Subject: Walking humanoid robot for our interaction lab

Hello,

Our university lab studies how people behave towards a machine of their own size. For that we need a full-size two-legged humanoid robot, 1.6 m tall. We will build one this year and do not expect to repeat it.

It must stand on one leg and walk slowly on our flat indoor floor, always below a ceiling hoist rated at 100 kg, everything included. It has to pass our 900 mm doors with its arms at its sides. Our motion software addresses 53 driven axes; how you share them out is up to you. Each hand should carry 1.5 kg with the arm in any position. The face should look at people, speak visibly and show a mood, and the robot must see in depth. We also want to record where the weight lies under each foot.

It should run for two hours from its own 44 V battery at an average of 480 W. Inside goes our standard fanless computer: 116 x 112 x 36 mm, VESA 75 mounting, six CAN ports. The hoist operator's stop pendant has an M12 plug, and there must be a second stop on the robot itself. After a stop or a power failure the legs and waist must not fold; the arms may sink, but not drop. Only trained staff come within reach while it is powered.

Parts and outside work should stay under EUR 150,000. Our workshop is a small machine shop with two fitters, so the work has to divide into pieces that one person can finish at a bench. There is money for one simple mould and no other special tooling.

Please send us a design we can build from.

Regards,
Laboratory manager

**Design reasoning**

## What standing on one leg costs

I aim for 85 kg, which leaves the hoist 15 kg in hand. The hip axes lie 120 mm from the robot's middle. On one leg, the standing leg adds nothing to the hip's sideways torque and the lifted leg counts at twice the distance. With both hands full the hip roll therefore carries 88 kg x 9.81 x 0.12 m = 104 N m. This number sets the largest joint.

| Joint | Static load case, N m | Rated / peak |
|---|---|---|
| Hip roll | 104, as above | 104 / 176 |
| Knee, one leg, weight 0.14 m behind it | 75 kg x 9.81 x 0.14 = 103 | 104 / 176 |
| Ankle pitch, weight over the toe pads | 85 x 9.81 x 0.13 = 108 | 61 / 120 |
| Ankle roll, weight over the side pads | 85 x 9.81 x 0.06 = 50 | 43 / 120 |
| Waist pitch, 37 kg leaning 30° | 37 x 9.81 x 0.2 x 0.5 = 36 | 104 / 176 |
| Shoulder, arm level | 7 x 9.81 x 0.23 + 1.5 x 9.81 x 0.47 = 23 | 43 / 120 |
| Elbow, forearm level | 3.5 x 9.81 x 0.15 + 1.5 x 9.81 x 0.29 = 9 | 17 / 49 |
| Finger, a quarter of 1.5 kg | 3.7 N x 0.046 = 0.17 | 0.4 / 1 |

The link masses are estimates.

## Sharing out 53 axes

Six axes per leg let a foot be placed and levelled freely. Each arm has six and each hand six: four fingers and two thumb axes. The waist has two, the neck three and the face twelve. A crossed link bends each finger's second joint, so it needs no motor there.

## Twenty-seven joints from three sizes

| Option for the body joints | Result |
|---|---|
| Planetary gear, 30:1, on a 1.0 N m motor | 1.0 x 30 x 0.9 = 27 N m; the hip needs 104 |
| Ready-made joint units | At an assumed EUR 4,000 each, 27 take EUR 108,000 of the budget |
| The hip's drive everywhere | 92² x 115 / (64² x 85) = 2.8 times the bulk needed at an elbow |
| Strain wave and frameless motor kits in three sizes, own housings | 1.0 x 160 x 0.65 = 104 N m; chosen |

The drives are 64, 76 and 92 mm across. Each has a crossed roller bearing at its output, and twelve long screws clamp the parts of its housing together. One driver board with three channels serves them all: nine boards, 27 joints.

## Where a motor won't fit in line

The shin's plates stand 76 mm apart, but a medium drive is 94 mm long. With an input shaft in place of its motor it is 60 mm long, and the motor sits beside it on a toothed belt. The same layout saves 34 mm under the pelvis at hip yaw, and the wrist uses it too. The ankle's 2.5:1 belt also raises its torque.

## Joints that another joint tilts

Hip yaw is bent by the hip roll's torque: 104 N m standing, 176 at its peak. Hip roll and waist yaw are tilted by their neighbours too. These five joints get a second, larger crossed roller bearing on a turned neck. I estimate that the hip yaw pair can bear 380 N m at rest, against 250 in a braked stop; this is to be tested.

Elsewhere I prefer forks. Hip pitch, knee, both ankle axes, waist pitch and elbow have a ball bearing opposite the drive, so the drive's own bearing doesn't take the side load alone. The thigh is two plates, 10 and 8 mm thick and 116 mm apart, joined by webs. A thigh milled from solid would turn most of its block into chips for two pieces; plates need only flat work and holes in some edges.

## Weight under the feet

Each 160 x 260 mm foot has four load cells, each on its own rubber pad. A full rubber sole touching the floor would carry part of the weight past the cells. The sole is therefore 1 mm thick and hangs 6 mm above the floor.

## A face from one mould

The single mould goes to the silicone skin of face, scalp, ears and neck, since levers must pull it into expressions. Small servos behind it move brows, lids, eyes, lips and jaw. A depth camera sits in a visor screwed to the skull.

## Stopping without folding

Eleven spring-applied brakes hold hip roll and pitch, knees, both ankle axes and waist pitch. At the large joints they hold 1.2 x 160 = 192 N m, at ankle pitch 0.32 x 2.5 x 160 = 128, and at ankle roll 0.32 x 160 = 51. All exceed the table's loads, but the ankle roll by only 1 N m: with full hands and the weight at the foot's side it may slip. It needs a 0.5 N m brake, which holds 0.5 x 160 = 80 N m but may lengthen the drive.

The robot's stop button and the pendant are in series. Either makes every driver board stop its motors and close its brakes at once; 0.3 s later timers without software cut the supply. The arms have no brakes, which saves weight; their shorted motor windings slow their fall.

## Materials and processes for one robot

| Pieces | Material | Process, and what it asks |
|---|---|---|
| Drive housings, covers, necks | 6061 | Turned and drilled; features round one axis |
| Hubs, output flanges | 42CrMo4 | Turned; hub seats ground after drilling |
| Rotor and input shafts | Stainless 303 | Turned, with milled flats |
| Most joint brackets | 6061; hip yokes and crosses 7075 | Milled from angle bar; two walls at right angles |
| Ankle brackets | 7075 | Milled |
| Leg, pelvis and torso plates | 6061 | Milled from plate; screws and dowels in the edges |
| Torso decks | 6061 | Laser-cut |
| Finger plates and links, washer and clamp rings | Stainless 304 | Laser-cut |
| Shells, hands, skull, face levers | PA12 | Powder-printed; curves and bosses need no tool |
| Soles, pads | Rubber | Laser-cut |
| Skin | Silicone | Moulded; the core leaves through the neck |
| Circuit boards | FR4 | Etched and soldered outside |
| Sheets behind the encoder boards | PET | Laser-cut |

Reducers, motors, bearings, brakes, belts, battery, camera and servos are bought.

## Cables, building and service

In each leg one cable with power and CAN runs from board to board. The arms' boards sit in the chest, and six cables run from there into each arm. Clips, grommets and sockets hold the cables at the large loops, so bending doesn't reach the boards' plugs. Six CAN lines match the computer's ports: legs, arms, waist with head, and power board with inertial unit.

The fitters build each drive, then each limb, at the bench. The pelvis comes first, then legs, waist, torso, neck and head, chest shells, and arms. Bearings opposite the drives are bonded, so that no press bears on the drives behind them. Windows in the leg webs let fingers reach the plugs. Every joint is zeroed against a square.

## Check against the request

| Target | Verdict |
|---|---|
| 1.6 m tall | Met: 1600 mm |
| 900 mm door | Met: 800 mm over the wrists, arms at rest |
| Hoist, 100 kg | Weight met by estimate: 85 kg, or 88 with full hands; weigh it once cabled. A fall into a slack tether pulls harder than the weight alone, some 2 x 88 = 176 kg even without a drop: not met. Falls need a second, shorter tether on a ceiling rail of its own, rated for catching people, so that the hoist only lifts; its pull on the lifting eyes must be tested with a dead weight |
| 53 axes | Met |
| One leg, slow walk | To be tested; with full hands the hip roll has no continuous margin, and the bent knee takes 78 x 9.81 x 0.14 = 107 N m, above its rated 104. Software must limit how long the robot stands so, and how far that knee bends |
| 1.5 kg a hand | Joint torques suffice; grip to be tested |
| Two hours, 44 V, 480 W | 44.4 V x 24 Ah / 480 W = 2.2 h; to be tested |
| Computer | Met: VESA 75 holes in the front deck, some 50 mm of room for its 36 mm depth, six CAN lines |
| Two stops, no folding | Not met at the ankle roll with full hands; button, M12 pendant socket and other brakes provided, to be tested, as is the arms' sinking, by estimate 20° a second if the battery cuts out |
| Face, depth vision | Axes and camera provided; expression to be tested |
| Weight under each foot | Four cells a foot; to be calibrated |
| One mould, bench-sized work | Met: only the skin is moulded, and the longest milled piece, the shin's outer plate, is 402 mm |
| EUR 150,000 | Not costed: parts and outside work must be priced before release; served by three drive sizes, one driver board and printed shells |

These are the weak spots:

- The ankles hold weight at the foot's edge only above their rated torque, so only briefly. For longer stands, software must keep it within 61 / (88 x 9.81) = 0.07 m of the pitch axis and 43 / (88 x 9.81) = 0.05 m of the roll axis.
- With locked joints the robot tips backwards at about 6°: the heel pads are 90 mm back, under a centre of mass some 0.85 m up. A stop in mid-stride can topple it, hence the second tether.
- The shin belts are bare; staff must keep hands and tether away. Each belt needs a printed guard like those at the hips, which makes the shin slightly wider.
- Software must stop both hips from turning out beyond 30° together, and must limit combined waist turn and lean, or parts meet.
- The hip cross sees an estimated 110 MPa at each step; this is to be tested. Even if that stress only swings up from zero, 6061, which endures about 97 MPa fully reversed, keeps a margin of only about 1.3. The cross must therefore be milled from 7075, which endures about 159.

The model that follows still lacks the stronger ankle brake, the second tether with its rail, the belt guards and the 7075 hip crosses. I'm holding back its release for all four, and for the costing.

design.py (build123d, millimetres) builds the pieces and their assembly, and ends with product, the parts list, where each made piece names the folder of its shop programs. Its other words: bodies: what moves as one, the first standing still; joins: how the copies of a body hold; joints: a tree, each at 0 in the pose drawn; loops: pins that close a linkage; couples: gears, screws, belts and cables; cables: drawn only; order: each copy with the way it comes from, and how far; show: about six seconds of the product at work; bends: pressed aside as the other moves; yearly: how many are made in a year; spec: the ratings, loads, sizes and flows of such a product; drives: what moves each axis; tools: tool points with their payload; balances: it walks, flies, swims or balances. Part 1 of 6:

FILE: design.py
"""AKINOID: a 1.6 m humanoid with 53 driven axes. It looks along -y; its left side is +x."""

import math
from bisect import bisect
from contextlib import contextmanager
from dataclasses import dataclass, replace
from functools import cache
from itertools import accumulate

from build123d import *


# ---------------------------------------------------------------- screws

PITCH = {2: 0.4, 2.5: 0.45, 3: 0.5, 4: 0.7, 5: 0.8, 6: 1.0, 8: 1.25}
CLEAR = {2: 2.4, 2.5: 2.9, 3: 3.4, 4: 4.5, 5: 5.5, 6: 6.6}
FINE = {4: 4.3, 5: 5.3, 6: 6.4}  # ISO 273, fine series
HEAD = {2: 3.8, 2.5: 4.5, 3: 5.5, 4: 7, 5: 8.5, 6: 10}  # ISO 4762
KEY = {2: 1.5, 2.5: 2, 3: 2.5, 4: 3, 5: 4, 6: 5}
COUNTERBORE = {2: 4.4, 2.5: 5.2, 3: 6.1, 4: 7.6, 5: 9.2, 6: 11}
LENGTHS = (4, 5, 6, 8, 10, 12, 14, 16, 20, 25, 30, 35, 40, 45, 50, 55)
SLIP = 0.03  # off a pilot's diameter
LEAD = 0.4  # lead-in chamfer
BOND, PRINT_BOND = 0.03, 0.25  # play in a bonded seat, machined and printed
DOWEL_D, DOWEL_L, DOWEL_TIGHT, DOWEL_SLIP = 3, 10, 2.98, 3.02  # ISO 2338, and its two reamed holes
SHELL_HOLE = 5  # for M4 in a large printed shell
CLIP_W, CLIP_T, CLIP_FOOT = 10, 1.2, 8  # cable clips: band, and from the bundle to the screw
# Cap screws are class 12.9. Machine screws go in with a sealing thread locker; a drive's faces are closed with anaerobic sealant. Neither is drawn
# A bearing's pressed seat is k6, and a seal's outside is oversize as sold; both are drawn at the nominal size

# ---------------------------------------------------------------- drives, along z from the output face to the motor

FLANGE_T = 7
WALL_FRONT, WALL_BACK = 1, 9  # the link's wall that carries a drive
STACK_SEAT = 5.5  # under the heads of the long screws
STACK_N, STACK_START, LINK_N, REAR_N = 12, 15, 6, 4
CLAMP, FLOAT = 0.15, 0.2  # the gap that lets the long screws nip a crossed roller bearing of width 0/-0.12; end play left for the tolerances
SEAL_T, NOSE_H, HUB_SHOULDER, SPLINE_LIP = 3, 3, 3, 3
SHIM_T = 0.3  # the room for a shim beside an inner ring; each is chosen when its joint is built
CAP_PILOT, CAP_RIMS, LEAD_NOTCH = 3, (1.3, 1.8), 9  # an end cap's two pilots: length, wall in housing and cover, and the gap for the leads
FRONT_BEARING, REAR_BEARING, INPUT_BEARING, IDLER = (15, 24, 5), (8, 16, 5), (15, 24, 7), (25, 37, 7)  # bore, outside, width
BOSS_H, COVER_FLOOR, REAR_SCREW = 8, 2.5, 3
MAGNET_D, MAGNET_H, MAGNET_GAP = 6, 2.5, 2.6
BOARD_T, ENCODER_D, ENCODER_PCD, INSULATOR_T = 1.6, 34, 19, 0.5
CABLE_NOTCH, GRIP_L, SQUEEZE = 7, 6, 0.4
INPUT_T, INPUT_PILOT = 11, 40  # the hip's and the wrist's pulley go through the pilot's bore
BELT_MOTOR_D, BELT_MOTOR_PILOT, BELT_MOTOR_PCD, BELT_MOTOR_SHAFT, MOTOR_ENCODER_H = 45, 22, 36, 6, 16
BELT_SET = 0.75  # a motor shifts so far either way in its holes, to tension its belt
BELT_MOTORS = {"Leg": 56, "Ankle": 70, "Wrist": 28}  # lengths; the ankle's has a brake
BELT_PITCH, BELT_W, BELT_T, BELT_Z, PULLEY_Z, PULLEY_END = 3, 6, 1.6, 13, 4, 20  # from the face that carries motor and reducer
BIG_TEETH, ANKLE_TEETH, SMALL_TEETH, BIG_BORE, PULLEY_SCREW_Z = 24, 40, 16, 8, 10


@dataclass(frozen=True)
class Drive:
    """One size of joint: strain wave cup set, crossed roller bearing and frameless motor to their catalogue sizes."""
    tag: str
    od: float  # gear housing
    rear_d: float  # motor housing
    length: float  # output face to the cover's back
    flange_d: float
    link_pcd: float
    link_screw: float
    pilot: float
    seal_d: float
    cross: tuple  # crossed roller bearing: bore, outside, width, rollers' circle
    spline: tuple  # circular spline: outside, width, bolt circle, screw
    cup: tuple  # flexspline: pitch diameter, depth, boss, boss thickness, bore, bolt circle, screws, screw, screw length, washer ring
    wave: tuple  # wave generator: hub, hub height, bore, set screw
    motor: tuple  # outside, stack, end winding, stator bore, rotor bore
    rear_pcd: float
    ratio: int
    rated: float
    peak: float
    speed: float
    brake: tuple = ()  # outside, height, bolt circle, screw
    lead_d: float = 5.5  # the hole for the motor's leads, which lies wholly beside the brake

    rear_tag = property(lambda s: "" if not s.brake else " L" if s.tag == "L" else " A")  # of end cap, cover and brake
    dowel_r = property(lambda s: max(s.link_pcd / 2, s.cup[5] / 2 + 5.5))
    cross_end = property(lambda s: FLANGE_T + s.cross[2])
    cup_z = property(lambda s: s.cross_end + HUB_SHOULDER)
    seat = property(lambda s: s.cup_z + s.cup[1])
    top = property(lambda s: s.seat + s.spline[1])
    room_d = property(lambda s: math.ceil(s.cup[0]) + 2)
    wall = property(lambda s: s.top + 2 + FRONT_BEARING[2])
    stack_z = property(lambda s: s.wall + 1 + s.motor[2])
    end = property(lambda s: s.stack_z + s.motor[1] + s.motor[2] + 3.5)
    cap_z = property(lambda s: s.end + (5 if s.brake else 3))
    cover_d = property(lambda s: s.rear_pcd - 9)
    lead_r = property(lambda s: (s.brake[0] + s.lead_d) / 2 if s.brake else s.cover_d / 2 - 3.6)
    land_d = property(lambda s: math.floor(s.cross[3]) - 1)  # of the faces that clamp the inner ring
    board_z = property(lambda s: s.length - COVER_FLOOR - INSULATOR_T)
    shaft_end = property(lambda s: s.board_z - BOARD_T - MAGNET_GAP)
    set_z = property(lambda s: s.seat - s.wave[1] / 2)
    back = property(lambda s: s.top + INPUT_T)
    end_screw = property(lambda s: s.wave[3] + 1)
    notch_z = property(lambda s: s.cap_z - 1 + CABLE_NOTCH / 2)


# Rated torque: the lesser of the gear's permitted average and motor x ratio x 65% (70% in size 17). Peak: the gear's, or less by the driver's current limit. Speeds hold at 44 V.
# The flexspline's screws hold 78, 152 and 281 N m by friction at 0.15. In sizes 17 and 20 its boss is drilled to order, on a circle that leaves a wall under the bearing's seat.
SMALL = Drive("S", 64, 64, 85, 36, 29, 4, 12, 42, (25, 41, 8, 32.7), (60, 6.5, 54, 3), (43.2, 21.4, 27.2, 3.6, 11, 19, 8, 4, 20, 0.5), (18.8, 4.6, 8, 3), (50, 8, 4, 35, 26), 56, 100, 17, 49, 180)
MEDIUM = Drive("M", 76, 64, 94, 48, 38, 5, 16, 54, (30, 55, 10, 42.1), (70, 7.5, 62, 3), (50.8, 21.3, 32, 4.3, 14, 23, 8, 5, 25, 1.5), (20.9, 4.7, 9, 3), (50, 14, 4, 35, 26), 56, 160, 43, 120, 130)
LARGE = Drive("L", 92, 86, 115, 58, 46, 6, 22, 64, (40, 65, 10, 52), (85, 10, 75, 4), (63.5, 21.8, 40, 5.3, 20, 30, 8, 6, 25, 0.5), (25.1, 5.2, 11, 4), (70, 14, 5, 51, 40), 77, 160, 104, 176, 100, (56, 14.5, 48, 3))
BRAKED = replace(MEDIUM, length=110, brake=(40, 14, 33, 2.5), lead_d=4.9)  # for the ankle's roll


@dataclass(frozen=True)
class Steady:
    """A second crossed roller bearing before a drive's output face, for a joint that another drive tilts. It is pressed on a neck and clamped in a sleeve"""
    name: str
    size: Drive
    cross: tuple
    gap: float  # output face to the bearing
    neck: float  # output face to the link
    land_d: float  # of the faces that clamp the inner ring
    shoulder: float  # bore of those that clamp the outer ring
    od: float  # sleeve
    pcd: float  # of the M3 screws that clamp it
    screws: int

    front = property(lambda s: -s.gap - s.cross[2])


# ---------------------------------------------------------------- legs

LEG_X, FOOT_X = 120, 108
HIP_Z, KNEE_Z, ANKLE_Z, ROLL_Z = 726, 446, 130, 53
THIGH, SHIN, ANKLE_DROP = HIP_Z - KNEE_Z, KNEE_Z - ANKLE_Z, ANKLE_Z - ROLL_Z
PLATE_T, CHEEK_T = 8, 10
SHIN_W, SHIN_D = 92, 84
KNEE_X = LEG_X - SHIN_W / 2 - WALL_FRONT  # output faces of hip pitch and knee
SHIN_OUTER = WALL_FRONT + SHIN_W - PLATE_T
THIGH_OUTER = LARGE.length + 1
ANKLE_X = KNEE_X + SHIN_OUTER - MEDIUM.back
ANKLE_BELT, HIP_BELT, WRIST_BELT = 119.5, 93, 60  # between the pulleys
HOOD_RS, HOOD_H, HOOD_WALL, HOOD_EARS = (22, 11.5), 10.5, 1.5, (36, 21)  # the guard over a hip's belt
ROLL_Y = -MEDIUM.length / 2
HIP_Y = LARGE.od / 2 + 1 + 12  # the back of the hip cross, where the roll drive's neck lies
YAW_Y = 30  # the yaw axis lies behind the pitch axis, so that the roll drives clear each other with both feet turned out 30 degrees
ROLL_COVER = (71, 13, 6.5, 5)  # the step in a roll drive's cover: diameter, length, bevel, boss
YOKE_DROP, YOKE_T, YOKE_R, YOKE_WAIST, FOOT_PAD_R = 92, 20, 29, 30, 34  # the upright tapers toward the waist's width at the roll axis
YOKE_FILLET = 16  # where the ring round the roll's bearing leaves the upright
CROSS_ROOT_R, CROSS_ROOT_GAP = 12, 0.5  # the root radius in the hip cross's corner, and its gap to the pitch drive
THIGH_R, THIGH_OUTER_R, THIGH_WEB_Y = 38, 30, 22
THIGH_WEBS = {"front": (-THIGH_WEB_Y, 52, 228), "rear": (THIGH_WEB_Y, 92, 180)}  # y, from and to below the hip
SHIN_WEB_Y, SHIN_WEB = 36, (52, 272)
SHIN_BOARD_AT, CHOKE_AT, CHOKE_D, CHOKE_H = 144, 257, 44, 14
DRIVER_W, DRIVER_L, DRIVER_HOLES, STANDOFF_H = 84, 175, (66, 165), 8
PLUGS = {"Bus plug": (30.6, 10, 23), "Motor plug": (24.7, 7.4, 17.6), "Rail plug": (13.8, 10, 23), "Computer plug": (30.7, 7.4, 17.6), "Power terminal": (10, 10, 13),
         "Stop plug": (9.9, 5.8, 9.8), "Coil plug": (7.4, 5.8, 9.8), "Fan plug": (5.9, 4.5, 8), "Sensor plug": (9.9, 4.5, 8),
         "Pendant plug": (17.4, 5.8, 9.8), "Start plug": (12.4, 5.8, 9.8), "Switch plug": (7.9, 4.5, 8), "Cell plug": (7.5, 3.8, 8)}  # header and plug, mated
PLUG_YS, DRIVER_PLUGS = (64, 42, 20, -2, -24), ("Bus plug", "Motor plug", "Motor plug", "Motor plug", "Bus plug")
SHELL_X, SHELL_WALL, SHELL_PAST, SHELL_END_R, SHELL_FRONT, SHELL_BACK = 124, 2.5, 49, 58, 72, 66
SHELL_ROWS = [(0, 0), (15, 1), (30, 2), (45, 3.2), (58, 5), (67, 7.5), (73.5, 11.5), (77, 16)]  # from the seam, and how far the outline has drawn in
SHELL_WINDOW, SHELL_NOTCHES = 64.5, (-14, THIGH + 3, 122, THIGH - 133)  # half width; front wall from and to, rear wall from and to, below the hip
SHELL_SCREWS, SHELL_BEAD = (60, 220), [(0, -1.5), (2.5, -1.1), (5, 0.8)]  # the bead along the seam, as rows
THIGH_CLIP_Y, SHIN_CLIP, KNEE_CLIPS = 32, (232, 0), ((0, -38), 12)  # the screws of the cable clips
SHIN_WINDOW, THIGH_WINDOW, WINDOW_R, REAR_WINDOW = 50, 64, 12, (-29, 31)  # room for the fingers round the plugs
FOOT_W, FOOT_TOE, FOOT_HEEL, FOOT_T, FOOT_R, SOLE_T, PAD_T = 160, 150, 110, 10, 16, 1, 4
LUG_W, LUG_R = 64, 28
ANKLE_RIB, ANKLE_FILLET, JOURNAL_PRESS = 4, 10, 0.05  # the rib begins so far below the pitch axis
STAY_Y, STAY_SCREWS = 48, (7, 19, 31)  # the stay behind the ankle, and its screws below the pitch axis
TOE_W, TOE_L, TOE_H, TOE_AT = 102, 72, 6, 104
CELL_D, CELL_H, PAD_D, CELLS = 26, 5, 22, [(x, y) for x in (130, -90) for y in (-60, 60)]
CELL_SUNK, FOOT_RELIEF = 2, (42, 3)  # how deep a cell lies in the plate; the hollow under the roll drive
FOOT_Z = PAD_T + CELL_H - CELL_SUNK

# ---------------------------------------------------------------- pelvis and torso

PELVIS_Z, PELVIS_T = 920, 12
HIP_MOTOR_ANGLE = 236
NECK_H = PELVIS_Z - MEDIUM.back - HIP_Z - YOKE_DROP - YOKE_T
# By itself the waist's second bearing stands 670 N m at rest, against 192 in a braked stop, and the hip roll's 900, against 231; the hip yaw's two stand 380, against 250.
YAW_STEADY = Steady("Hip", MEDIUM, (45, 70, 10, 57), 6, NECK_H, 53, 61, 84, 77, 8)
ROLL_STEADY = Steady("Hip roll", LARGE, (60, 90, 13, 74), 4, 33, 68, 84, 104, 98, 16)
WAIST_STEADY = Steady("Waist", MEDIUM, (50, 80, 13, 64), 4, 22, 59, 69, 96, 88, 12)
CLAMP_RING_T, SLEEVE_RIM = 3, 12  # the hip yaw's clamp ring; the length of a sleeve's tapped rim
PELVIS_BACK, WING_H, WING_X, WING_SCREWS, SOCKET_AT = YAW_Y + MEDIUM.od / 2, 66, (58, 133, 156), (72, 112), (118, 44)
PELVIS_FLANK, PELVIS_NOSE_R, PELVIS_FILLET = (142, -26), 25, 10  # the plate's front corner at each side; its rounds at the hips' motors
PELVIS_HOLLOW = (50, 110)  # between the wings: half width, radius
FLANK = [(106, -12), (140, -12), (140, 16), (162, 70), (78, 70), (78, 16), (106, 16)]  # a front bracket: outward, and up from the plate's top
FLANK_WINDOWS = [[(84, 22), (111, 22), (84, 58)], [(124, 22), (136, 22), (153, 64), (140, 64)], [(117, 24), (133, 64), (87, 64)]]
FLANK_SCREWS, FLANK_CLIP, LATTICE_R = (113, 128), (123, 17), 3.5
CRADLE = [(38, -44), (50, -14), (54, 46), (43, 46), (17, 2), (17, -14)]  # one half of the bracket before the waist
CRADLE_WINDOW, CRADLE_SCREWS = [(24, 4), (46, 4), (48, 42)], (27, 42)
IMU, IMU_DROP, IMU_SCREWS = (80, 16, 30), 5, 28
WAIST_YAW_Z = PELVIS_Z + PELVIS_T + WALL_FRONT
WAIST_Z, WAIST_X = WAIST_YAW_Z + 12 + 1 + LARGE.od / 2, -57
FLOOR_Z, FLOOR_T, FRAME_X, FRAME_Y, DECK_T = 1044, 10, 176, 60, 6
TOP_Z, WAIST_CHEEK_W, FLOOR_HEAD, FLOOR_CLIP = 1272, 80, 6.2, (90, -46)
EYE_AT, EYE_SLOT, CHARGE_Z = (115, 24), (44, 42), 1190  # lifting eyes
HEAD_WAY, HEAD_WAY_D = (-16, 42), 18  # passes a USB-C plug
BATTERY, BATTERY_EARS = (290, 104, 112), (158, 36)
CHEST_X, CHEST_Z, CHEST_WALL, CHEST_EDGE = 188, 1028, 4, 14
CHEST_FRONT, CHEST_BACK, CHEST_TOP = (-122, -106), (124, 110), (1325, 1301)  # in the middle, at the sides
CHEST_SCREWS = [(44, 1072), (44, 1160)]
PANEL_T = 3
UPPER_PANEL = [(4, 1216), (113, 1216), (158, 1195), (143, 1157), (4, 1120)]
UPPER_VENTS = [[(36, 1183), (100, 1184), (36, 1163)]]
LOWER_PANEL = [(5, 1112), (141, 1148), (102, 1033), (5, 1033)]
LOWER_VENTS = [((29, 1100), (29, 1078), 6), ((29, 1066), (29, 1048), 6), ((110, 1126), (98, 1094), 4), ((110, 1090), (93, 1045), 4)]
LOWER_CREASES = [((38, 1102), (100, 1120)), ((38, 1068), (98, 1082))]
BADGE_W, BADGE_H, BADGE_Z, BADGE_TAB, BUTTON_AT = 198, 52, 1253, [(-22, 1275), (48, 1275), (48, 1306), (0, 1306)], (31, 1253)
STOP_Z, FAN_AT, FAN = 1260, (100, 1254), (40, 10, 32)
PENDANT_AT, PENDANT_THREAD = (-50, 1262), 16  # the socket for a second stop
BACKUP_CELL, BACKUP_AT = (14.5, 50), (-48, 1205)  # size AA, and the screw of its clip
REAR_BOARDS, BOARDS_Z, FRONT_BOARD_X, POWER_X, POWER_W = (-129, -43, 43, 129), 1142, 104, -112, 104
OUTLETS = ("waist and head", "right arm", "left arm", "left leg", "right leg")
POWER_PLUGS = {**{name: ("Bus plug", -28, 44 - 22 * k) for k, name in enumerate(OUTLETS)}, "plus": ("Power terminal", -18, 72), "minus": ("Power terminal", 0, 72), "rails": ("Rail plug", 24, 42),
               "computer": ("Computer plug", -24, -68), "stop": ("Stop plug", 43, 24), "coil": ("Coil plug", 43, 42), "fans": ("Fan plug", 43, 60), "inertial": ("Sensor plug", 43, -46),
               "pendant": ("Pendant plug", 41, 7), "start": ("Start plug", 43, -11), "switch": ("Switch plug", 43, -28), "cell": ("Cell plug", -44, 64)}
TERMINAL_PITCH, TERMINAL_HOLE = 4.435, 1.85  # the nine pins of a REDCUBE screw terminal
DECK_WAYS, ARM_WAY = (1252, (19, 150), (55, 125), 28), (74, 1266, 22)  # height, rear, front, diameter; y, z, diameter
COMPUTER, COMPUTER_Z, VESA = (112, 116, 36), 1116, [(x, y) for x in (-37.5, 37.5) for y in (-37.5, 37.5)]
SPEAKER_D, SPEAKER_Z = 40, 1206
CONTACTOR, CONVERTER, INSIDE_AT, UNIT_HOLES = (44, 60, 50), (44, 74, 60), (60, 1222), [(0, -20), (0, 20)]

# ---------------------------------------------------------------- arms and hands

SHOULDER_X, SHOULDER_Z = 278, 1225
SHOULDER_FACE = FRAME_X + WALL_BACK
SHOULDER_FLANGE_D, SHOULDER_FLANGE_T, SHOULDER_R = 92, 10, 30
ARM_POSE = {1: (5, 2, 38, 37, 3), -1: (10.5, 16, 30, 28, 13)}  # left, right: spread, inward turn, elbow, forearm, wrist
WRIST_MOTOR_ANGLE = 78
ARM_DROP = MEDIUM.od / 2 + 1 + PLATE_T  # roll axis to the back of the upper arm drive
BARREL_GAP = SMALL.od / 2 + 1 + PLATE_T  # elbow axis to the next drive
UPPER_ARM, FORK_DROP = ARM_DROP + SMALL.length + BARREL_GAP, BARREL_GAP + 1
WRIST_GAP = BARREL_GAP + 6
FOREARM = FORK_DROP + SMALL.length + WRIST_GAP
ELBOW_AHEAD, ELBOW_X, ELBOW_W, FORK_R = 10, -45, 52, 28
ELBOW_CAP_D, ELBOW_CAP_H, ELBOW_CAP_PCD = 52, 22, 44
CAP_ROWS = [(-84, 63, -44, 42, 14, 8), (-62, 61, -54, 45, 18, 9), (-38, 57, -58, 46, 19, 8), (-12, 52, -59, 46, 17, 5), (16, 42, -59, 46, 13, 2), (42, 23, -58, 46, 12, 3),
            (62, 0, -52, 39, 10, 5), (74, -21, -38, 24, 7, 4), (78, -42, -14, 0, 1, 1)]  # along the crest: outward, up; front and back edge, and how far each droops
ROOT_SCREW_YS = (12, 30)
CAP_SCREWS, CAP_SWEEP = {0: 42, 60: 41}, 71.5  # angle and radius of each screw's seat; the cap's root ends where it would strike the bracket as the arm rises
ARM_CLIP, FORK_CLIP_Z = (ARM_DROP - 5, 24), 66  # the screws of the cable clips
GUARD_Y, GUARD_LOW, GUARD_X, GUARD_SCREW_Y = -63.5, -65, (-44, 62), 12
WRIST_Y, WRIST_PLATE_T, WRIST_RS, WRIST_COVER_H = 38, 6, (33, 26), 17
WRIST_COVER_SCREWS, WRIST_COVER_DIMPLE, WRIST_KEY_HOLE = [(38, 20), (38, -20), (80.5, 0)], 4.5, 3.4
HAND_DROP, HAND_HUB_R, HAND_BASE_W, PALM_SCREWS = 43, 23, 28, [(y, z) for y in (-7.5, 7.5) for z in (16, 46)]
PALM_BACK, PALM_W = 22, 80
PALM_ROWS = [(-129.5, -4, PALM_BACK, -40, 40), (-82, -9, PALM_BACK, -40, 40), (-68, -11, 15, -34, 36), (-54, -12, 13, -20, 31), (-HAND_DROP, -13, 13, -16, 30)]  # height; palm and back; thumb's side and far side
KNUCKLE, FINGER_YS = (8, -138), (-30, -10, 10, 30)
PROXIMAL, DISTAL, CRANK, FINGER_R = 46, 40, 5.5, 7
GEARBOX, CAN, FINGER_SHAFT, FINGER_SQUARE, GEARBOX_SCREW = (8, 18, 10), (5, 48), 5, 6, 13  # nose radius, length behind the axis, thickness; radius, end
FINGER_PLATE_T, FINGER_SCREWS, FINGER_CHEEK, LINK_R, LINK_WAIST = 2, (14, 25), 3, 2.8, 1.4  # a finger's two cheeks and its link
PIN_SUNK = 1.2  # the head of a knuckle's pin lies flush
THUMB_AT, THUMB, THUMB_CROOK, THUMB_TIP = (-21, -30, -71), 66, (28, -2), (39, -31)  # the tip's hook meets the index finger
THUMB_BOSS, THUMB_CHEEK, THUMB_PIN = 9, 6, 4  # half height of the palm's boss; the fork's second cheek
FINGER_POSE, THUMB_POSE = {1: 87, -1: 71}, {1: (72, 66), -1: (88, 48)}  # left, right: knuckles; thumb swing and bend

# ---------------------------------------------------------------- neck and head

NECK_Z, NECK_BASE_D, NECK_BASE_H = TOP_Z + WALL_BACK, 70, 20
ACTUATOR, ACTUATOR_FOOT, HORN_D, HORN_PCD, HORN_T = (14, 45, 17, 22), (28, 4, 23, 14), 26, 18, 3  # above, below the axis, half width, half length; foot
HORN_PILOT = (10, 2)
NOD_Z = NECK_Z + NECK_BASE_H + ACTUATOR[1]
TILT_Z, GIMBAL_T = NOD_Z + 40, 6
HEAD_Z = TILT_Z + ACTUATOR[1]
COLLAR_D, COLLAR_TOP = 117, 1361
SKIN, SKULL, PARTING = 2.5, 2.5, 5
HEAD_ROWS = [(1388, 31, -74, 12, 2.4), (1397, 46, -86, 22, 2.3), (1412, 60, -90, 38, 2.3), (1432, 73, -92, 58, 2.3), (1457, 82, -94, 78, 2.4), (1487, 88, -94, 92, 2.7), (1522, 91, -92, 98, 2.8), (1600, 90, -92, 98, 2)]  # z, half width, front, back, how square the face is
BACK_FULL, CROWN, JOWL = 2.2, 74, 7  # how square the back is; the dome's height; the blend between head and neck
NECK_SKIN = [(1356, 62, -62, 62), (1395, 63, -60, 64), (1430, 67, -58, 68), (1460, 70, -56, 70)]
# What swells from the face: x and z of its peak, its half width, its reach upward and downward, and its height. The inside of the skin follows the forms, but not the features.
FORMS = {"nose": (0, 1480, 11, 24, 8, 15), "cheek": (52, 1480, 21, 16, 24, 5), "chin": (0, 1404, 20, 11, 12, 4)}
FEATURES = {"nose tip": (0, 1478, 8, 8, 6, 5), "nose wing": (14, 1474, 6, 8, 4, 8), "philtrum": (5, 1459, 3, 7, 5, 1), "upper lip": (8, 1451, 13, 6, 3, 4.5), "lower lip": (6, 1438, 13, 3, 5, 4.5),
            "cheek fold": (36, 1460, 8, 14, 13, 2), "chin pad": (0, 1410, 15, 9, 9, 2)}
SKIN_STEP, SKIN_RAYS = 3, 32  # between its sections; points on half a section
EAR = [(-8, 12), (5, 23), (20, 28), (31, 18), (30, 0), (22, -15), (14, -27), (2, -27), (-12, -14)]  # from its root: out, up
EAR_FLAP = [(-14, 0.6, -12, 0), (-8, 0.8, 4, 0), (-2, 1, 14, 0), (1, 0.99, 14, 0), (3, 0.93, 14, 0), (3.8, 0.85, 14, 4)]  # from its back to its rim: depth, size, and the point it shrinks toward
EAR_BOWL = [(-5, 0.14, 10, -4), (-3, 0.3, 11, -3), (0, 0.46, 14, 4), (1, 0.64, 17, 12), (3, 0.73, 17, 12), (4.2, 0.82, 17, 12)]
NOSTRIL, NOSTRIL_R = (9, -104, 1470), 2.5
MOUTH_Z, MOUTH_W, MOUTH_H, EAR_AT, EAR_BACK = 1445, 44, 8, (82, -10, 1471), 40
EYE_X, EYE_Y, EYE_Z, EYE_R = 31, -69, 1517, 11.5
BROW_X, BROW_Z, BROW_SPAN = 52, 1541, (16, 66)
VISOR_W, VISOR_H, VISOR_Y, VISOR_ARM, CAMERA = 194, 30, -120, 4.5, (168, 24, 21)
TEMPLE_YS, TEMPLE_RIB = (-46, -10), 8  # the visor's screws, and the skull's rib that takes them
NOSE_NOTCH = (16, -101)  # in the visor's back: half width, and its floor
LENS_XS, LENS_D = (-26, 22, 47), 13
CAMERA_LEAD_X, CAMERA_WAY, USB_C = 54, (8, 14), (2.6, 8.4, 6.2)  # an upright slot for the lead's plug, and its socket
BULKHEAD_Y, BULKHEAD_T, SKULL_GRIP = -50, 5.5, 3.5
LIPS = {"upper lip": ((-15, 1463), (0, 1), (0, 1458)), "corner": ((45, 1457), (0, 1), (30, 1447))}  # shaft, case, pad
LOWER_LIP_AT, LOWER_LIP_Z = (-3, -70, 1423), 1433  # its servo rides on the jaw; the pad
JAW_AT, JAW_POST, LID_AT = (56, -18, 1451), 46, (45, -34, 1522)  # the post stands back, so that the jaw can slide onto its shaft
JAW_ROOT, JAW_KNOTS, JAW_BAR, CHIN, JAW_PIN = (61, 67), [(53, -24, 1425), (38, -55, 1416)], 8, (18, 1412, 10), 4  # a root from and to; the pad's half width, height and thickness
POST_AT, POST_END, SKIN_PEGS, PEG_D = (30, 1556), 62, [(12, 1572), (66, 1494)], 5


@dataclass(frozen=True)
class Servo:
    """A bought servo about its shaft, which leaves the case at z = 0"""
    name: str
    before: float
    behind: float
    half: float
    tall: float
    ear_t: float
    holes: tuple
    shaft: float
    screw: tuple  # diameter, length, the hole for it in nylon
    rating: tuple  # rated and peak torque, speed


SERVO_EAR = 5.2  # from the case's top to its seat
MICRO = Servo("Face servo", 5, 15, 4.3, 18, 1.2, (-7.3, 17.3), 4, (2.2, 6.5, 1.7), (0.05, 0.1, 300))
MINI = Servo("Jaw servo", 8, 28, 7.5, 29, 2, (-11.5, 31.5), 6, (2.9, 9.5, 2.3), (0.45, 0.9, 300))

X, Y, Z = Vector(1, 0, 0), Vector(0, 1, 0), Vector(0, 0, 1)
FLIP = Rot(180, 0, 0)
CUT, KEEP = Mode.SUBTRACT, Mode.INTERSECT
UP, DOWN = (Align.CENTER, Align.CENTER, Align.MIN), (Align.CENTER, Align.CENTER, Align.MAX)


# ================================================================ features


def frame(at, z=Z, x=None):
    """A place whose z and x point the ways given."""
    return Plane(origin=at, z_dir=z, x_dir=x).location


def polar(r, degrees):
    return r * math.cos(math.radians(degrees)), r * math.sin(math.radians(degrees))


def bolt_circle(pcd, n, z, start=0, face=1, at=Location()):
    """Places for holes in a face at z that looks up (1) or down (-1)."""
    return [at * frame((*polar(pcd / 2, start + k * 360 / n), z), Z * face, X) for k in range(n)]


def outline(*rounds):
    """The face that a band makes round circles (x, y, r), given counter-clockwise; r = 0 is a corner."""
    ways = [math.degrees(math.atan2(b[1] - a[1], b[0] - a[0]) - math.acos((a[2] - b[2]) / math.dist(a[:2], b[:2]))) for a, b in zip(rounds, rounds[1:] + rounds[:1])]
    on = lambda c, way: Vector(*c[:2]) + Vector(*polar(c[2], way))
    edges = []
    for k, c in enumerate(rounds):
        turn = (ways[k] - ways[k - 1]) % 360
        if c[2] and 0.01 < turn < 359.99:
            edges.append(Edge.make_three_point_arc(on(c, ways[k - 1]), on(c, ways[k - 1] + turn / 2), on(c, ways[k])))
        edges.append(Edge.make_line(on(c, ways[k]), on(rounds[(k + 1) % len(rounds)], ways[k])))
    return Face(Wire(edges))


def oblong(x0, x1, y0, y1, r=0):
    return outline((x0 + r, y0 + r, r), (x1 - r, y0 + r, r), (x1 - r, y1 - r, r), (x0 + r, y1 - r, r))


def polygon(points):
    return Face(Wire.make_polygon([Vector(*p) for p in points]))


def disc(d, x=0, y=0):
    return Face(Wire.make_circle(d / 2, Plane((x, y, 0))))


def slab(face, z0, z1, mode=Mode.ADD, on=Location()):
    """Extrudes a face from z0 to z1 of the place on."""
    extrude(face.moved(on * Pos(0, 0, z0)), z1 - z0, dir=Plane(on).z_dir, mode=mode)


def turned(*steps, mode=Mode.ADD, on=Location()):
    """Revolves an outline of (diameter, z), or (diameter, z, chamfer), about z."""
    corners, points = [Vector(s[0] / 2, 0, s[1]) for s in steps], []
    for k, (s, p) in enumerate(zip(steps, corners)):
        points += [p + (corners[j % len(steps)] - p).normalized() * s[2] for j in (k - 1, k + 1)] if len(s) > 2 else [p]
    revolve(Face(Wire.make_polygon(points)).moved(on), Axis.Z.located(on), mode=mode)


def ring(inside, outside, z0, z1, edge=0, mode=Mode.ADD, on=Location()):
    c = (edge,) if edge else ()
    turned((inside, z0, *(c if inside else ())), (outside, z0, *c), (outside, z1, *c), (inside, z1, *(c if inside else ())), mode=mode, on=on)


def drilled(places, d, depth):
    """Holes that go in against the z of each place."""
    with Locations(*places):
        Cylinder(d / 2, depth, align=DOWN, mode=CUT)


def bosses(places, d, depth):
    with Locations(*places):
        Cylinder(d / 2, depth, align=DOWN)


def tapped(places, d, depth):
    """Blind threads, with three pitches of drilled hole below."""
    drilled(places, d, depth)
    drilled(places, d - PITCH[d], depth + 3 * PITCH[d])


def sunk(places, d, thick, head=None):
    """Counterbored holes for cap screws."""
    drilled(places, CLEAR[d], thick)
    drilled(places, COUNTERBORE[d], head or d + 0.2)


def dowel_seats(places):
    """Blind holes that dowels are pressed into by half their length."""
    drilled(places, DOWEL_TIGHT, DOWEL_L / 2 + 1.5)


def between(screws):
    """Places for dowels, midway between the screws of each row of three."""
    return [Pos((b.position - a.position) / 2) * a for k, (a, b) in enumerate(zip(screws, screws[1:])) if k % 3 < 2]


def link_dowel(size, at=Location(), way=1):
    """Clocks a link on an output flange; behind a spacer it lies the other way from the axis."""
    return at * Pos(way * size.dowel_r, 0, 0)


def stack_holes(size, z, face=-1, at=Location()):
    return bolt_circle(size.spline[2], STACK_N, z, STACK_START, face, at)


def link_holes(size, z, face=-1, at=Location()):
    return bolt_circle(size.link_pcd, LINK_N, z, 30, face, at)


def cup_holes(size, z, face=1):
    return bolt_circle(size.cup[5], size.cup[6], z, 0, face)


def rear_holes(size, z, at=Location()):
    return bolt_circle(size.rear_pcd, REAR_N, z, 45, 1, at)


def input_holes(size, z, at=Location()):
    return bolt_circle(size.spline[2], LINK_N, z, 0, 1, at)


def motor_holes(z, at=Location()):
    return bolt_circle(BELT_MOTOR_PCD, 4, z, 45, 1, at)


def drive_seat(size, at=Location()):
    """Where a drive stands on a link's wall: the bearing's recess, the seal's bore and the long screws."""
    drilled([at * Pos(0, 0, WALL_BACK)], size.cross[1], WALL_BACK - FLANGE_T)
    drilled([at * Pos(0, 0, WALL_BACK)], size.flange_d + 1, WALL_BACK - WALL_FRONT)
    drilled([at * Pos(0, 0, WALL_FRONT) * FLIP], size.seal_d, SEAL_T)
    sunk(stack_holes(size, WALL_FRONT, at=at), size.spline[3], WALL_BACK - WALL_FRONT, STACK_SEAT - WALL_FRONT)


def link_head(size, thick, spacer=0):
    """How deep the heads of a link's screws lie, and the screws' length: they stop short of the bearing."""
    reach = FLANGE_T - 1
    length = max(n for n in LENGTHS if n <= thick + spacer - size.link_screw + reach)
    return thick + spacer + reach - length, length


def flange_seat(size, thick, at=Location(), spacer=0):
    """Where a link lies on an output flange: the pilot's bore, a dowel and six screws."""
    drilled([at], size.pilot, thick)
    drilled([link_dowel(size, at, -1 if spacer else 1)], DOWEL_SLIP, thick)
    sunk(link_holes(size, -thick, at=at), size.link_screw, thick, link_head(size, thick, spacer)[0])


def idler_seat(at):
    """The bore for a fork's second bearing, with a lip behind it."""
    drilled([at], IDLER[1] + BOND, IDLER[2])
    drilled([at], IDLER[1] - 4, PLATE_T)


def belt_head(thick):
    """How deep the screws' heads lie under a belt."""
    return thick - (2 if thick < PLATE_T else 4)


def belt_seat(size, thick, at, motor):
    """Where a reducer and its motor stand side by side on a plate."""
    drilled([at * Pos(0, 0, thick)], INPUT_PILOT, thick)
    sunk(input_holes(size, thick, at), 4, thick, belt_head(thick))
    drilled([motor * Pos(0, 0, thick)], BELT_MOTOR_PILOT + 2 * BELT_SET, thick)
    drilled(motor_holes(thick, motor), 3 + 2 * BELT_SET, thick)
    drilled(motor_holes(thick, motor), 7 + 2 * BELT_SET, belt_head(thick))


def board_holes(at):
    return [at * Pos(x * DRIVER_HOLES[0] / 2, y * DRIVER_HOLES[1] / 2, 0) for x in (-1, 1) for y in (-1, 1)]


def other_hand(part):
    """The same piece for the right side."""
    with BuildPart() as mirrored:
        add(part.mirror(Plane.XZ))
    return mirrored.part


# ================================================================ standard parts


def make_screw(d, length):  # ISO 4762
    with BuildPart() as screw:
        turned((0, -length), (d, -length), (d, 0), (HEAD[d], 0), (HEAD[d], d), (0, d))
        with BuildSketch(Plane.XY.offset(d)):
            RegularPolygon(KEY[d] / 2, 6, major_radius=False)
        extrude(amount=-0.55 * d, mode=CUT)
    return screw.part


def make_button_screw(d, length):  # ISO 7380
    with BuildPart() as screw:
        turned((0, -length), (d, -length), (d, 0), (1.9 * d, 0), (1.9 * d, 0.08 * d), (1.55 * d, 0.36 * d), (0.8 * d, 0.55 * d), (0, 0.55 * d))
        with BuildSketch(Plane.XY.offset(0.55 * d)):
            RegularPolygon((d + 1) / 4, 6, major_radius=False)
        extrude(amount=-0.35 * d, mode=CUT)
    return screw.part


def make_set_screw(d, length):  # ISO 4026
    with BuildPart() as screw:
        turned((0, -length), (d, -length), (d, 0), (0, 0))
        with BuildSketch():
            RegularPolygon(d / 4, 6, major_radius=False)
        extrude(amount=-length / 2, mode=CUT)
    return screw.part


def make_tapping_screw(d, length):
    with BuildPart() as screw:
        turned((0, -length), (0.2 * d, -length), (d, 0.8 * d - length), (d, 0), (1.9 * d, 0), (1.9 * d, 0.45 * d), (1.3 * d, 0.83 * d), (0, 0.83 * d))
        with Locations((0, 0, 0.83 * d)):
            Box(d, 0.25 * d, 0.8 * d, mode=CUT)
            Box(0.25 * d, d, 0.8 * d, mode=CUT)
    return screw.part


def make_headed_pin(d, length):
    with BuildPart() as pin:
        turned((0, -length), (d, -length, 0.2), (d, 0), (1.75 * d, 0), (1.75 * d, 0.4 * d, 0.2), (0, 0.4 * d))
    return pin.part


def make_dowel(d=DOWEL_D, length=DOWEL_L):  # ISO 2338
    with BuildPart() as dowel:
        ring(0, d, 0, length, d / 10)
    return dowel.part


def make_plug(name):
    """A header with its latching plug in it; the cores leave its back one by one, and bend there"""
    wide, thick, tall = PLUGS[name]
    with BuildPart() as plug:
        slab(oblong(-wide / 2, wide / 2, -thick / 2, thick / 2, 0.5), 0, tall)
        slab(oblong(-1.7, 1.7, thick / 2 - 1, thick / 2 + 1.5), 0.4 * tall, 0.9 * tall)  # latch
    return plug.part


def make_terminal():
    """With the screw that holds a ring lug."""
    wide, thick, tall = PLUGS["Power terminal"]
    with BuildPart() as terminal:
        slab(oblong(-wide / 2, wide / 2, -thick / 2, thick / 2, 0.5), 0, tall - 5)
        ring(0, HEAD[5], tall - 5, tall, 0.5)
    return terminal.part


def make_washer(bore, outside, thick):
    with BuildPart() as washer:
        ring(bore, outside, 0, thick)
    return washer.part


def make_nut(d, flats, height):
    with BuildPart() as nut:
        with BuildSketch():
            RegularPolygon(flats / 2, 6, major_radius=False)
            Circle(d / 2, mode=CUT)
        extrude(amount=height)
    return nut.part


def make_eye_bolt():  # DIN 580 M8
    with BuildPart() as bolt:
        turned((0, -13), (8, -13), (8, 0), (20, 0), (20, 2.7), (4.5, 6), (0, 6))
        with Locations((0, 0, 18)):
            Torus(14, 4, rotation=(90, 0, 0))
    return bolt.part


def make_clip(d):
    """A band round a bundle that runs along y; its screw is at the origin."""
    x, z = -d / 2 - CLIP_FOOT, d / 2 + CLIP_T
    with BuildPart() as clip:
        slab(oblong(x, 5, -CLIP_W / 2, CLIP_W / 2), 0, 2 * CLIP_T)
        bosses([frame((x, CLIP_W / 2, z), Y)], d + 2 * CLIP_T - 0.1, CLIP_W)
        drilled([frame((x, CLIP_W / 2, z), Y)], d, CLIP_W)
        drilled([Pos(0, 0, 2 * CLIP_T)], 4.4, 2 * CLIP_T)
    return clip.part


def make_grommet(hole, bore, panel):
    with BuildPart() as grommet:
        turned((bore, 2, 0.5), (hole + 4, 2, 0.8), (hole + 4, 0), (hole, 0), (hole, -panel), (hole + 4, -panel), (hole + 4, -panel - 2, 0.8), (bore, -panel - 2, 0.5))
    return grommet.part


def make_cable_bush(hole, bore, panel):
    with BuildPart() as bush:
        turned((bore, 0.5), (hole + 2, 0.5), (hole + 2, 0), (hole + SQUEEZE, 0), (hole + SQUEEZE, -panel, 0.3), (bore, -panel))
    return bush.part


def make_lead_sleeve(size):
    with BuildPart() as sleeve:
        ring(size.lead_d - 0.9, size.lead_d + 0.1, size.end - size.cap_z + 1, 0, 0.2)
    return sleeve.part


def make_cable_grip():
    """Lies in a cover's notch, which squeezes it onto the cable."""
    side = (CABLE_NOTCH + SQUEEZE) / 2
    with BuildPart() as grip:
        slab(oblong(-side, side, -side, side, 0.5), 0, GRIP_L)
        drilled([Pos(0, 0, GRIP_L)], 4.5, GRIP_L)
    return grip.part


def make_standoff():
    with BuildPart() as standoff:
        with BuildSketch():
            RegularPolygon(5.5 / 2, 6, major_radius=False)
        extrude(amount=STANDOFF_H)
        Cylinder(1.5, 5, align=DOWN)
        drilled([Pos(0, 0, STANDOFF_H)], 3, 5)
    return standoff.part


def make_inner_ring(bearing):
    bore, outside, width = bearing
    with BuildPart() as inner:
        ring(bore, bore + 0.32 * (outside - bore), 0, width)
    return inner.part


def make_outer_ring(bearing):
    """With its balls and seals."""
    bore, outside, width = bearing
    gap, race = bore + 0.32 * (outside - bore) + 0.1, outside - 0.3 * (outside - bore)
    with BuildPart() as outer:
        turned((gap, 0.3), (race, 0.3), (race, 0), (outside, 0), (outside, width), (race, width), (race, width - 0.3), (gap, width - 0.3))
    return outer.part


def make_magnet():
    with BuildPart() as magnet:
        ring(0, MAGNET_D, 0, MAGNET_H, 0.15)
    return magnet.part


# ================================================================ drives: bought parts


def make_cross_outer(cross):
    bore, outside, width, rollers = cross
    h, mid = 0.27 * width, width / 2
    with BuildPart() as outer:
        turned((rollers + 0.5, 0), (outside, 0, LEAD), (outside, width, LEAD), (rollers + 0.5, width), (rollers + 0.5, mid + h), (rollers + 0.5 + 2 * h, mid), (rollers + 0.5, mid - h))
    return outer.part


def make_cross_inner(cross):
    """The row of crossed rollers is drawn as one ridge"""
    bore, outside, width, rollers = cross
    h, mid = 0.27 * width, width / 2
    with BuildPart() as inner:
        turned((bore, 0, LEAD), (rollers - 0.5, 0), (rollers - 0.5, mid - h), (rollers + 0.4, mid - h), (rollers + 0.4 + 2 * h, mid), (rollers + 0.4, mid + h), (rollers - 0.5, mid + h), (rollers - 0.5, width), (bore, width, LEAD))
    return inner.part


def make_circular_spline(size):
    with BuildPart() as spline:
        ring(size.cup[0] + 0.1, size.spline[0], size.seat, size.top, LEAD)
        drilled(stack_holes(size, size.seat), size.spline[3] + 0.5, size.spline[1])
    return spline.part


def make_flexspline(size):
    pitch, depth, boss, boss_t, bore = size.cup[:5]
    low, t = size.cup_z, 0.6
    with BuildPart() as cup:
        turned((bore, low), (boss, low), (boss, low + 0.3), (pitch - 1, low + 0.3, 2), (pitch - 1, size.seat - t), (pitch - 0.3, size.seat), (pitch - 0.3, size.top), (pitch - 1 - 2 * t, size.top),
               (pitch - 1 - 2 * t, low + 0.3 + t, 1.7), (boss, low + 0.3 + t), (boss, low + boss_t), (bore, low + boss_t))
        drilled(cup_holes(size, low + boss_t), size.cup[7] + 0.5, boss_t)
    return cup.part


def make_wave_generator(size):
    """Its hub points into the cup. The unused keyway and second set screw are left out"""
    hub, hub_h, bore, screw = size.wave
    d, top = size.cup[0] - 2.3, size.top - 0.3
    with BuildPart() as wave:
        turned((bore, size.seat - hub_h, LEAD), (hub, size.seat - hub_h), (hub, size.seat), (d, size.seat, LEAD), (d, top), (d - 3, top), (d - 3, top - 3), (d - 9, top - 3), (d - 9, top), (bore, top, LEAD))
        drilled([frame((hub / 2, 0, size.set_z), X)], screw, hub / 2)
    return wave.part


def make_stator(size):
    outside, stack, _, bore, _ = size.motor
    with BuildPart() as stator:
        ring(bore, outside, size.stack_z, size.stack_z + stack)
        with Locations((0, 0, size.stack_z)), PolarLocations(bore / 2, 18):
            Box(2.4, 1.2, stack, align=UP, mode=CUT)  # slot mouths
    return stator.part


def make_windings(size):
    """Both end windings, the upper with its ring of Hall sensors."""
    outside, stack, tall, bore, _ = size.motor
    top = size.stack_z + stack
    with BuildPart() as windings:
        turned((bore + 2.6, size.stack_z - tall, 1), (outside - 3.6, size.stack_z - tall, 1), (outside - 3.6, size.stack_z), (bore + 2.6, size.stack_z))
        turned((bore + 2.6, top), (outside - 3.6, top), (outside - 3.6, top + tall + 1.2), (bore + 1, top + tall + 1.2), (bore + 1, top + tall), (bore + 2.6, top + tall))
    return windings.part


def make_rotor(size):
    _, stack, _, gap_d, bore = size.motor
    with BuildPart() as rotor:
        ring(bore, gap_d - 1.2, size.stack_z - 2, size.stack_z + stack + 2)
    return rotor.part


def make_lip_seal(size):
    with BuildPart() as seal:
        turned((size.flange_d, WALL_FRONT + 1.5), (size.flange_d + 1.5, WALL_FRONT), (size.seal_d, WALL_FRONT), (size.seal_d, WALL_FRONT + SEAL_T), (size.seal_d - 2, WALL_FRONT + SEAL_T), (size.seal_d - 2, WALL_FRONT + 1.2), (size.flange_d + 2, WALL_FRONT + 1.2), (size.flange_d, WALL_FRONT + 2.6))
    return seal.part


def brake_holes(size, z):
    return bolt_circle(size.brake[2], 3, z, 60)


def make_brake_body(size):
    """Friction flange, armature and coil, round the disc."""
    outside, height, pcd, screw = size.brake
    with BuildPart() as brake:
        turned((16, 0), (outside, 0), (outside, height, 0.5), (14, height), (14, 5.1), (pcd - 6, 5.1), (pcd - 6, 2), (16, 2))
        sunk(brake_holes(size, height), screw, height)
    return brake.part


def make_brake_disc(size):
    d = size.brake[2] - 7
    with BuildPart() as brake:
        turned((REAR_BEARING[0] + BOND, 1), (13, 1), (13, 2.05), (d, 2.05), (d, 5.05), (13, 5.05), (13, 9), (REAR_BEARING[0] + BOND, 9))
        slab(oblong(REAR_BEARING[0] / 2 - 0.5, 5, -3, 3), 1, 9)  # the bore's flat
    return brake.part


def make_belt_motor(length):
    with BuildPart() as motor:
        turned((BELT_MOTOR_SHAFT + 0.1, -length), (BELT_MOTOR_D, -length, 0.5), (BELT_MOTOR_D, 0, 0.5), (BELT_MOTOR_PILOT - SLIP, 0), (BELT_MOTOR_PILOT - SLIP, 2, LEAD), (BELT_MOTOR_SHAFT + 0.1, 2))
        ring(0, 30.1, 8 - length, -8, mode=CUT)  # the rotor's room
        drilled(motor_holes(0), 3, 7.5)
    return motor.part


def make_belt_motor_shaft(length):
    with BuildPart() as shaft:
        turned((0, -length + 0.5), (BELT_MOTOR_SHAFT, -length + 0.5), (BELT_MOTOR_SHAFT, 8.1 - length), (29.5, 8.1 - length), (29.5, -8.1), (BELT_MOTOR_SHAFT, -8.1), (BELT_MOTOR_SHAFT, PULLEY_END, LEAD), (0, PULLEY_END))
        slab(oblong(BELT_MOTOR_SHAFT / 2 - 0.5, 5, -5, 5), PULLEY_Z, PULLEY_END, CUT)
    return shaft.part


def make_belt_motor_encoder(length):
    with BuildPart() as encoder:
        turned((0, -length - MOTOR_ENCODER_H), (BELT_MOTOR_D, -length - MOTOR_ENCODER_H, 2), (BELT_MOTOR_D, -length), (0, -length))
    return encoder.part


def pulley_d(teeth):
    return teeth * BELT_PITCH / math.pi - 0.76


def make_pulley(teeth, bore, flanged=False):
    """The bare belt of an ankle runs between flanges on both pulleys; a guarded belt slides onto a big pulley that has none. Pulleys and belts are drawn without their teeth"""
    d, low, high = pulley_d(teeth), BELT_Z - 0.2, BELT_Z + BELT_W + 0.2
    rim = [(d + 4, low - 0.8), (d + 4, low), (d, low), (d, high), (d + 4, high), (d + 4, PULLEY_END)] if flanged else [(d, low - 0.8, LEAD), (d, PULLEY_END, LEAD)]
    with BuildPart() as pulley:
        turned((bore, PULLEY_Z), (bore + 8, PULLEY_Z), (bore + 8, low - 0.8), *rim, (bore, PULLEY_END))
        drilled([frame((bore / 2 + 4, 0, PULLEY_SCREW_Z), X)], 3, bore / 2 + 4)
    return pulley.part


def make_belt(span, teeth=BIG_TEETH):
    big, small = pulley_d(teeth) / 2, pulley_d(SMALL_TEETH) / 2
    with BuildPart() as belt:
        slab(outline((0, 0, big + BELT_T), (span, 0, small + BELT_T)), BELT_Z, BELT_Z + BELT_W)
        slab(outline((0, 0, big), (span, 0, small)), BELT_Z, BELT_Z + BELT_W, CUT)
    return belt.part

# ================================================================ drives: made pieces


def make_gear_housing(size):
    lip, shoulder = size.seat + SPLINE_LIP, math.ceil(size.cross[3]) + 4
    with BuildPart() as housing:
        turned((size.cross[1], WALL_BACK + CLAMP, LEAD), (size.od, WALL_BACK + CLAMP, LEAD), (size.od, lip, LEAD), (size.spline[0], lip, LEAD), (size.spline[0], size.seat), (size.room_d, size.seat, LEAD),
               (size.room_d, size.cross_end + 2), (shoulder, size.cross_end + 2), (shoulder, size.cross_end), (size.cross[1], size.cross_end))
        drilled(stack_holes(size, WALL_BACK), CLEAR[size.spline[3]], size.seat - WALL_BACK)
    return housing.part


def make_nose_ring(size):
    """Stands in for the link's wall where a drive is held by its back."""
    with BuildPart() as nose:
        turned((size.seal_d, WALL_FRONT, LEAD), (size.od, WALL_FRONT, LEAD), (size.od, WALL_BACK, LEAD), (size.cross[1], WALL_BACK, LEAD), (size.cross[1], FLANGE_T), (size.flange_d + 1, FLANGE_T),
               (size.flange_d + 1, WALL_FRONT + SEAL_T), (size.seal_d, WALL_FRONT + SEAL_T))
        sunk(stack_holes(size, WALL_FRONT), size.spline[3], WALL_BACK - WALL_FRONT, STACK_SEAT - WALL_FRONT)
    return nose.part


def clamp_holes(steady, z, face=-1, at=Location()):
    return bolt_circle(steady.pcd, steady.screws, z, 180 / steady.screws, face, at)


def sleeve(steady, floor, *outside):
    """A nose ring that runs on from its floor to the shoulder of a second bearing. The long screws and the seal lie open once that bearing is drawn out."""
    size = steady.size
    turned(*outside, (size.cross[1], WALL_BACK, LEAD), (size.cross[1], FLANGE_T), (size.flange_d + 1, FLANGE_T), (size.flange_d + 1, WALL_FRONT + SEAL_T),
           (size.seal_d, WALL_FRONT + SEAL_T), (size.seal_d, floor, LEAD), (steady.shoulder, floor), (steady.shoulder, -steady.gap))
    sunk(stack_holes(size, -steady.gap), size.spline[3], WALL_BACK + steady.gap, STACK_SEAT + steady.gap)


def cup_sleeve(steady, floor, end):
    """A sleeve with a bore for the outer ring, and a tapped rim that stops short of what clamps it."""
    outside, od, rim = steady.cross[1], steady.size.od, end + CLAMP
    sleeve(steady, floor, (outside, -steady.gap), (outside, rim, LEAD), (steady.od, rim, LEAD), (steady.od, end + SLEEVE_RIM, LEAD), (od, end + SLEEVE_RIM), (od, WALL_BACK, LEAD))
    tapped(clamp_holes(steady, rim), 3, 8.5)


def make_hip_sleeve():
    with BuildPart() as part:
        cup_sleeve(YAW_STEADY, 1 - YAW_STEADY.gap, YAW_STEADY.front)
    return part.part


def make_waist_sleeve():
    """Hangs under the pelvis plate, whose lip clamps the outer ring."""
    with BuildPart() as part:
        cup_sleeve(WAIST_STEADY, WALL_FRONT, WAIST_YAW_Z - WAIST_STEADY.neck - PELVIS_Z)
    return part.part


def make_roll_sleeve():
    """Its spigot enters the hip yoke's bore from behind, and clamps the outer ring against the lip there."""
    steady, spigot = ROLL_STEADY, ROLL_STEADY.cross[1] - SLIP
    with BuildPart() as part:
        sleeve(steady, WALL_FRONT, (spigot, -steady.gap, LEAD), (spigot, CLAMP), (steady.od, CLAMP, LEAD), (steady.od, WALL_BACK, LEAD))
        drilled(clamp_holes(steady, WALL_BACK, 1), CLEAR[3], WALL_BACK)
    return part.part


def make_clamp_ring():
    with BuildPart() as clamp:
        ring(YAW_STEADY.shoulder, YAW_STEADY.od, 0, CLAMP_RING_T)
        drilled(clamp_holes(YAW_STEADY, 0), CLEAR[3], CLAMP_RING_T)
    return clamp.part


def make_output_hub(size):
    """Lands on the flange, and centres flexspline, flange and link. A shim 0.03 thicker than its measured room clamps the bearing's inner ring; the seat is ground after the holes are drilled."""
    bore, shoulder, spigot, nose = size.cross[0], size.cross_end + SHIM_T, size.cup[4] - SLIP, size.pilot - SLIP
    with BuildPart() as hub:
        turned((0, -NOSE_H), (nose, -NOSE_H, LEAD), (nose, FLANGE_T), (bore, FLANGE_T, 0.2), (bore, shoulder), (size.land_d, shoulder), (size.land_d, size.cup_z, LEAD),
               (spigot, size.cup_z), (spigot, size.cup_z + 3, LEAD), (0, size.cup_z + 3))
        drilled(cup_holes(size, size.cup_z), FINE[size.cup[7]], size.cup_z - FLANGE_T)
    return hub.part


def make_shim(joint):
    """For the inner ring of a drive's bearing or of a second one."""
    with BuildPart() as shim:
        ring(joint.cross[0] + 0.1, joint.land_d, 0, SHIM_T)
    return shim.part


def make_output_flange(size):
    with BuildPart() as flange:
        turned((size.pilot, 0, LEAD), (size.flange_d, 0, 0.8), (size.flange_d, FLANGE_T - 0.5), (size.land_d, FLANGE_T - 0.5), (size.land_d, FLANGE_T), (size.pilot, FLANGE_T, LEAD))
        drilled(cup_holes(size, FLANGE_T), size.cup[7], FLANGE_T)
        drilled(link_holes(size, 0), size.link_screw, FLANGE_T)
        drilled([link_dowel(size, FLIP)], DOWEL_TIGHT, FLANGE_T)
    return flange.part


def make_washer_ring(size):
    with BuildPart() as washer:
        with BuildSketch():
            Circle(size.cup[2] / 2)
            Circle(size.cup[4] / 2, mode=CUT)
        extrude(amount=size.cup[9])
        drilled(cup_holes(size, size.cup[9]), CLEAR[size.cup[7]], size.cup[9])
    return washer.part


def spline_lip(size):
    """The end of a motor housing or input cover that centres on the circular spline."""
    lip = size.seat + SPLINE_LIP + 0.3
    return (size.room_d, size.top + 1), (size.room_d, size.top), (size.spline[0], size.top), (size.spline[0], lip, LEAD), (size.od, lip, LEAD)


def make_motor_housing(size):
    bore, ledge = size.motor[0] + 0.05, size.motor[0] - 1.6
    waist = [(size.od, size.stack_z), (size.rear_d, size.stack_z + (size.od - size.rear_d) / 2)] if size.rear_d < size.od else []
    with BuildPart() as housing:
        turned(*spline_lip(size), *waist, (size.rear_d, size.end, LEAD), (bore, size.end, LEAD), (bore, size.stack_z), (ledge, size.stack_z), (ledge, size.wall), (FRONT_BEARING[1] + BOND, size.wall, LEAD),
               (FRONT_BEARING[1] + BOND, size.top + 2), (FRONT_BEARING[1] - 3, size.top + 2), (FRONT_BEARING[1] - 3, size.top + 1))
        tapped(stack_holes(size, size.top), size.spline[3], stack_length(size) + STACK_SEAT - size.top + 1.5)
        tapped(rear_holes(size, size.end), REAR_SCREW, 9.5)
    return housing.part


def stack_length(size):
    return min(n for n in LENGTHS if n >= size.top - STACK_SEAT + 1.5 * size.spline[3])
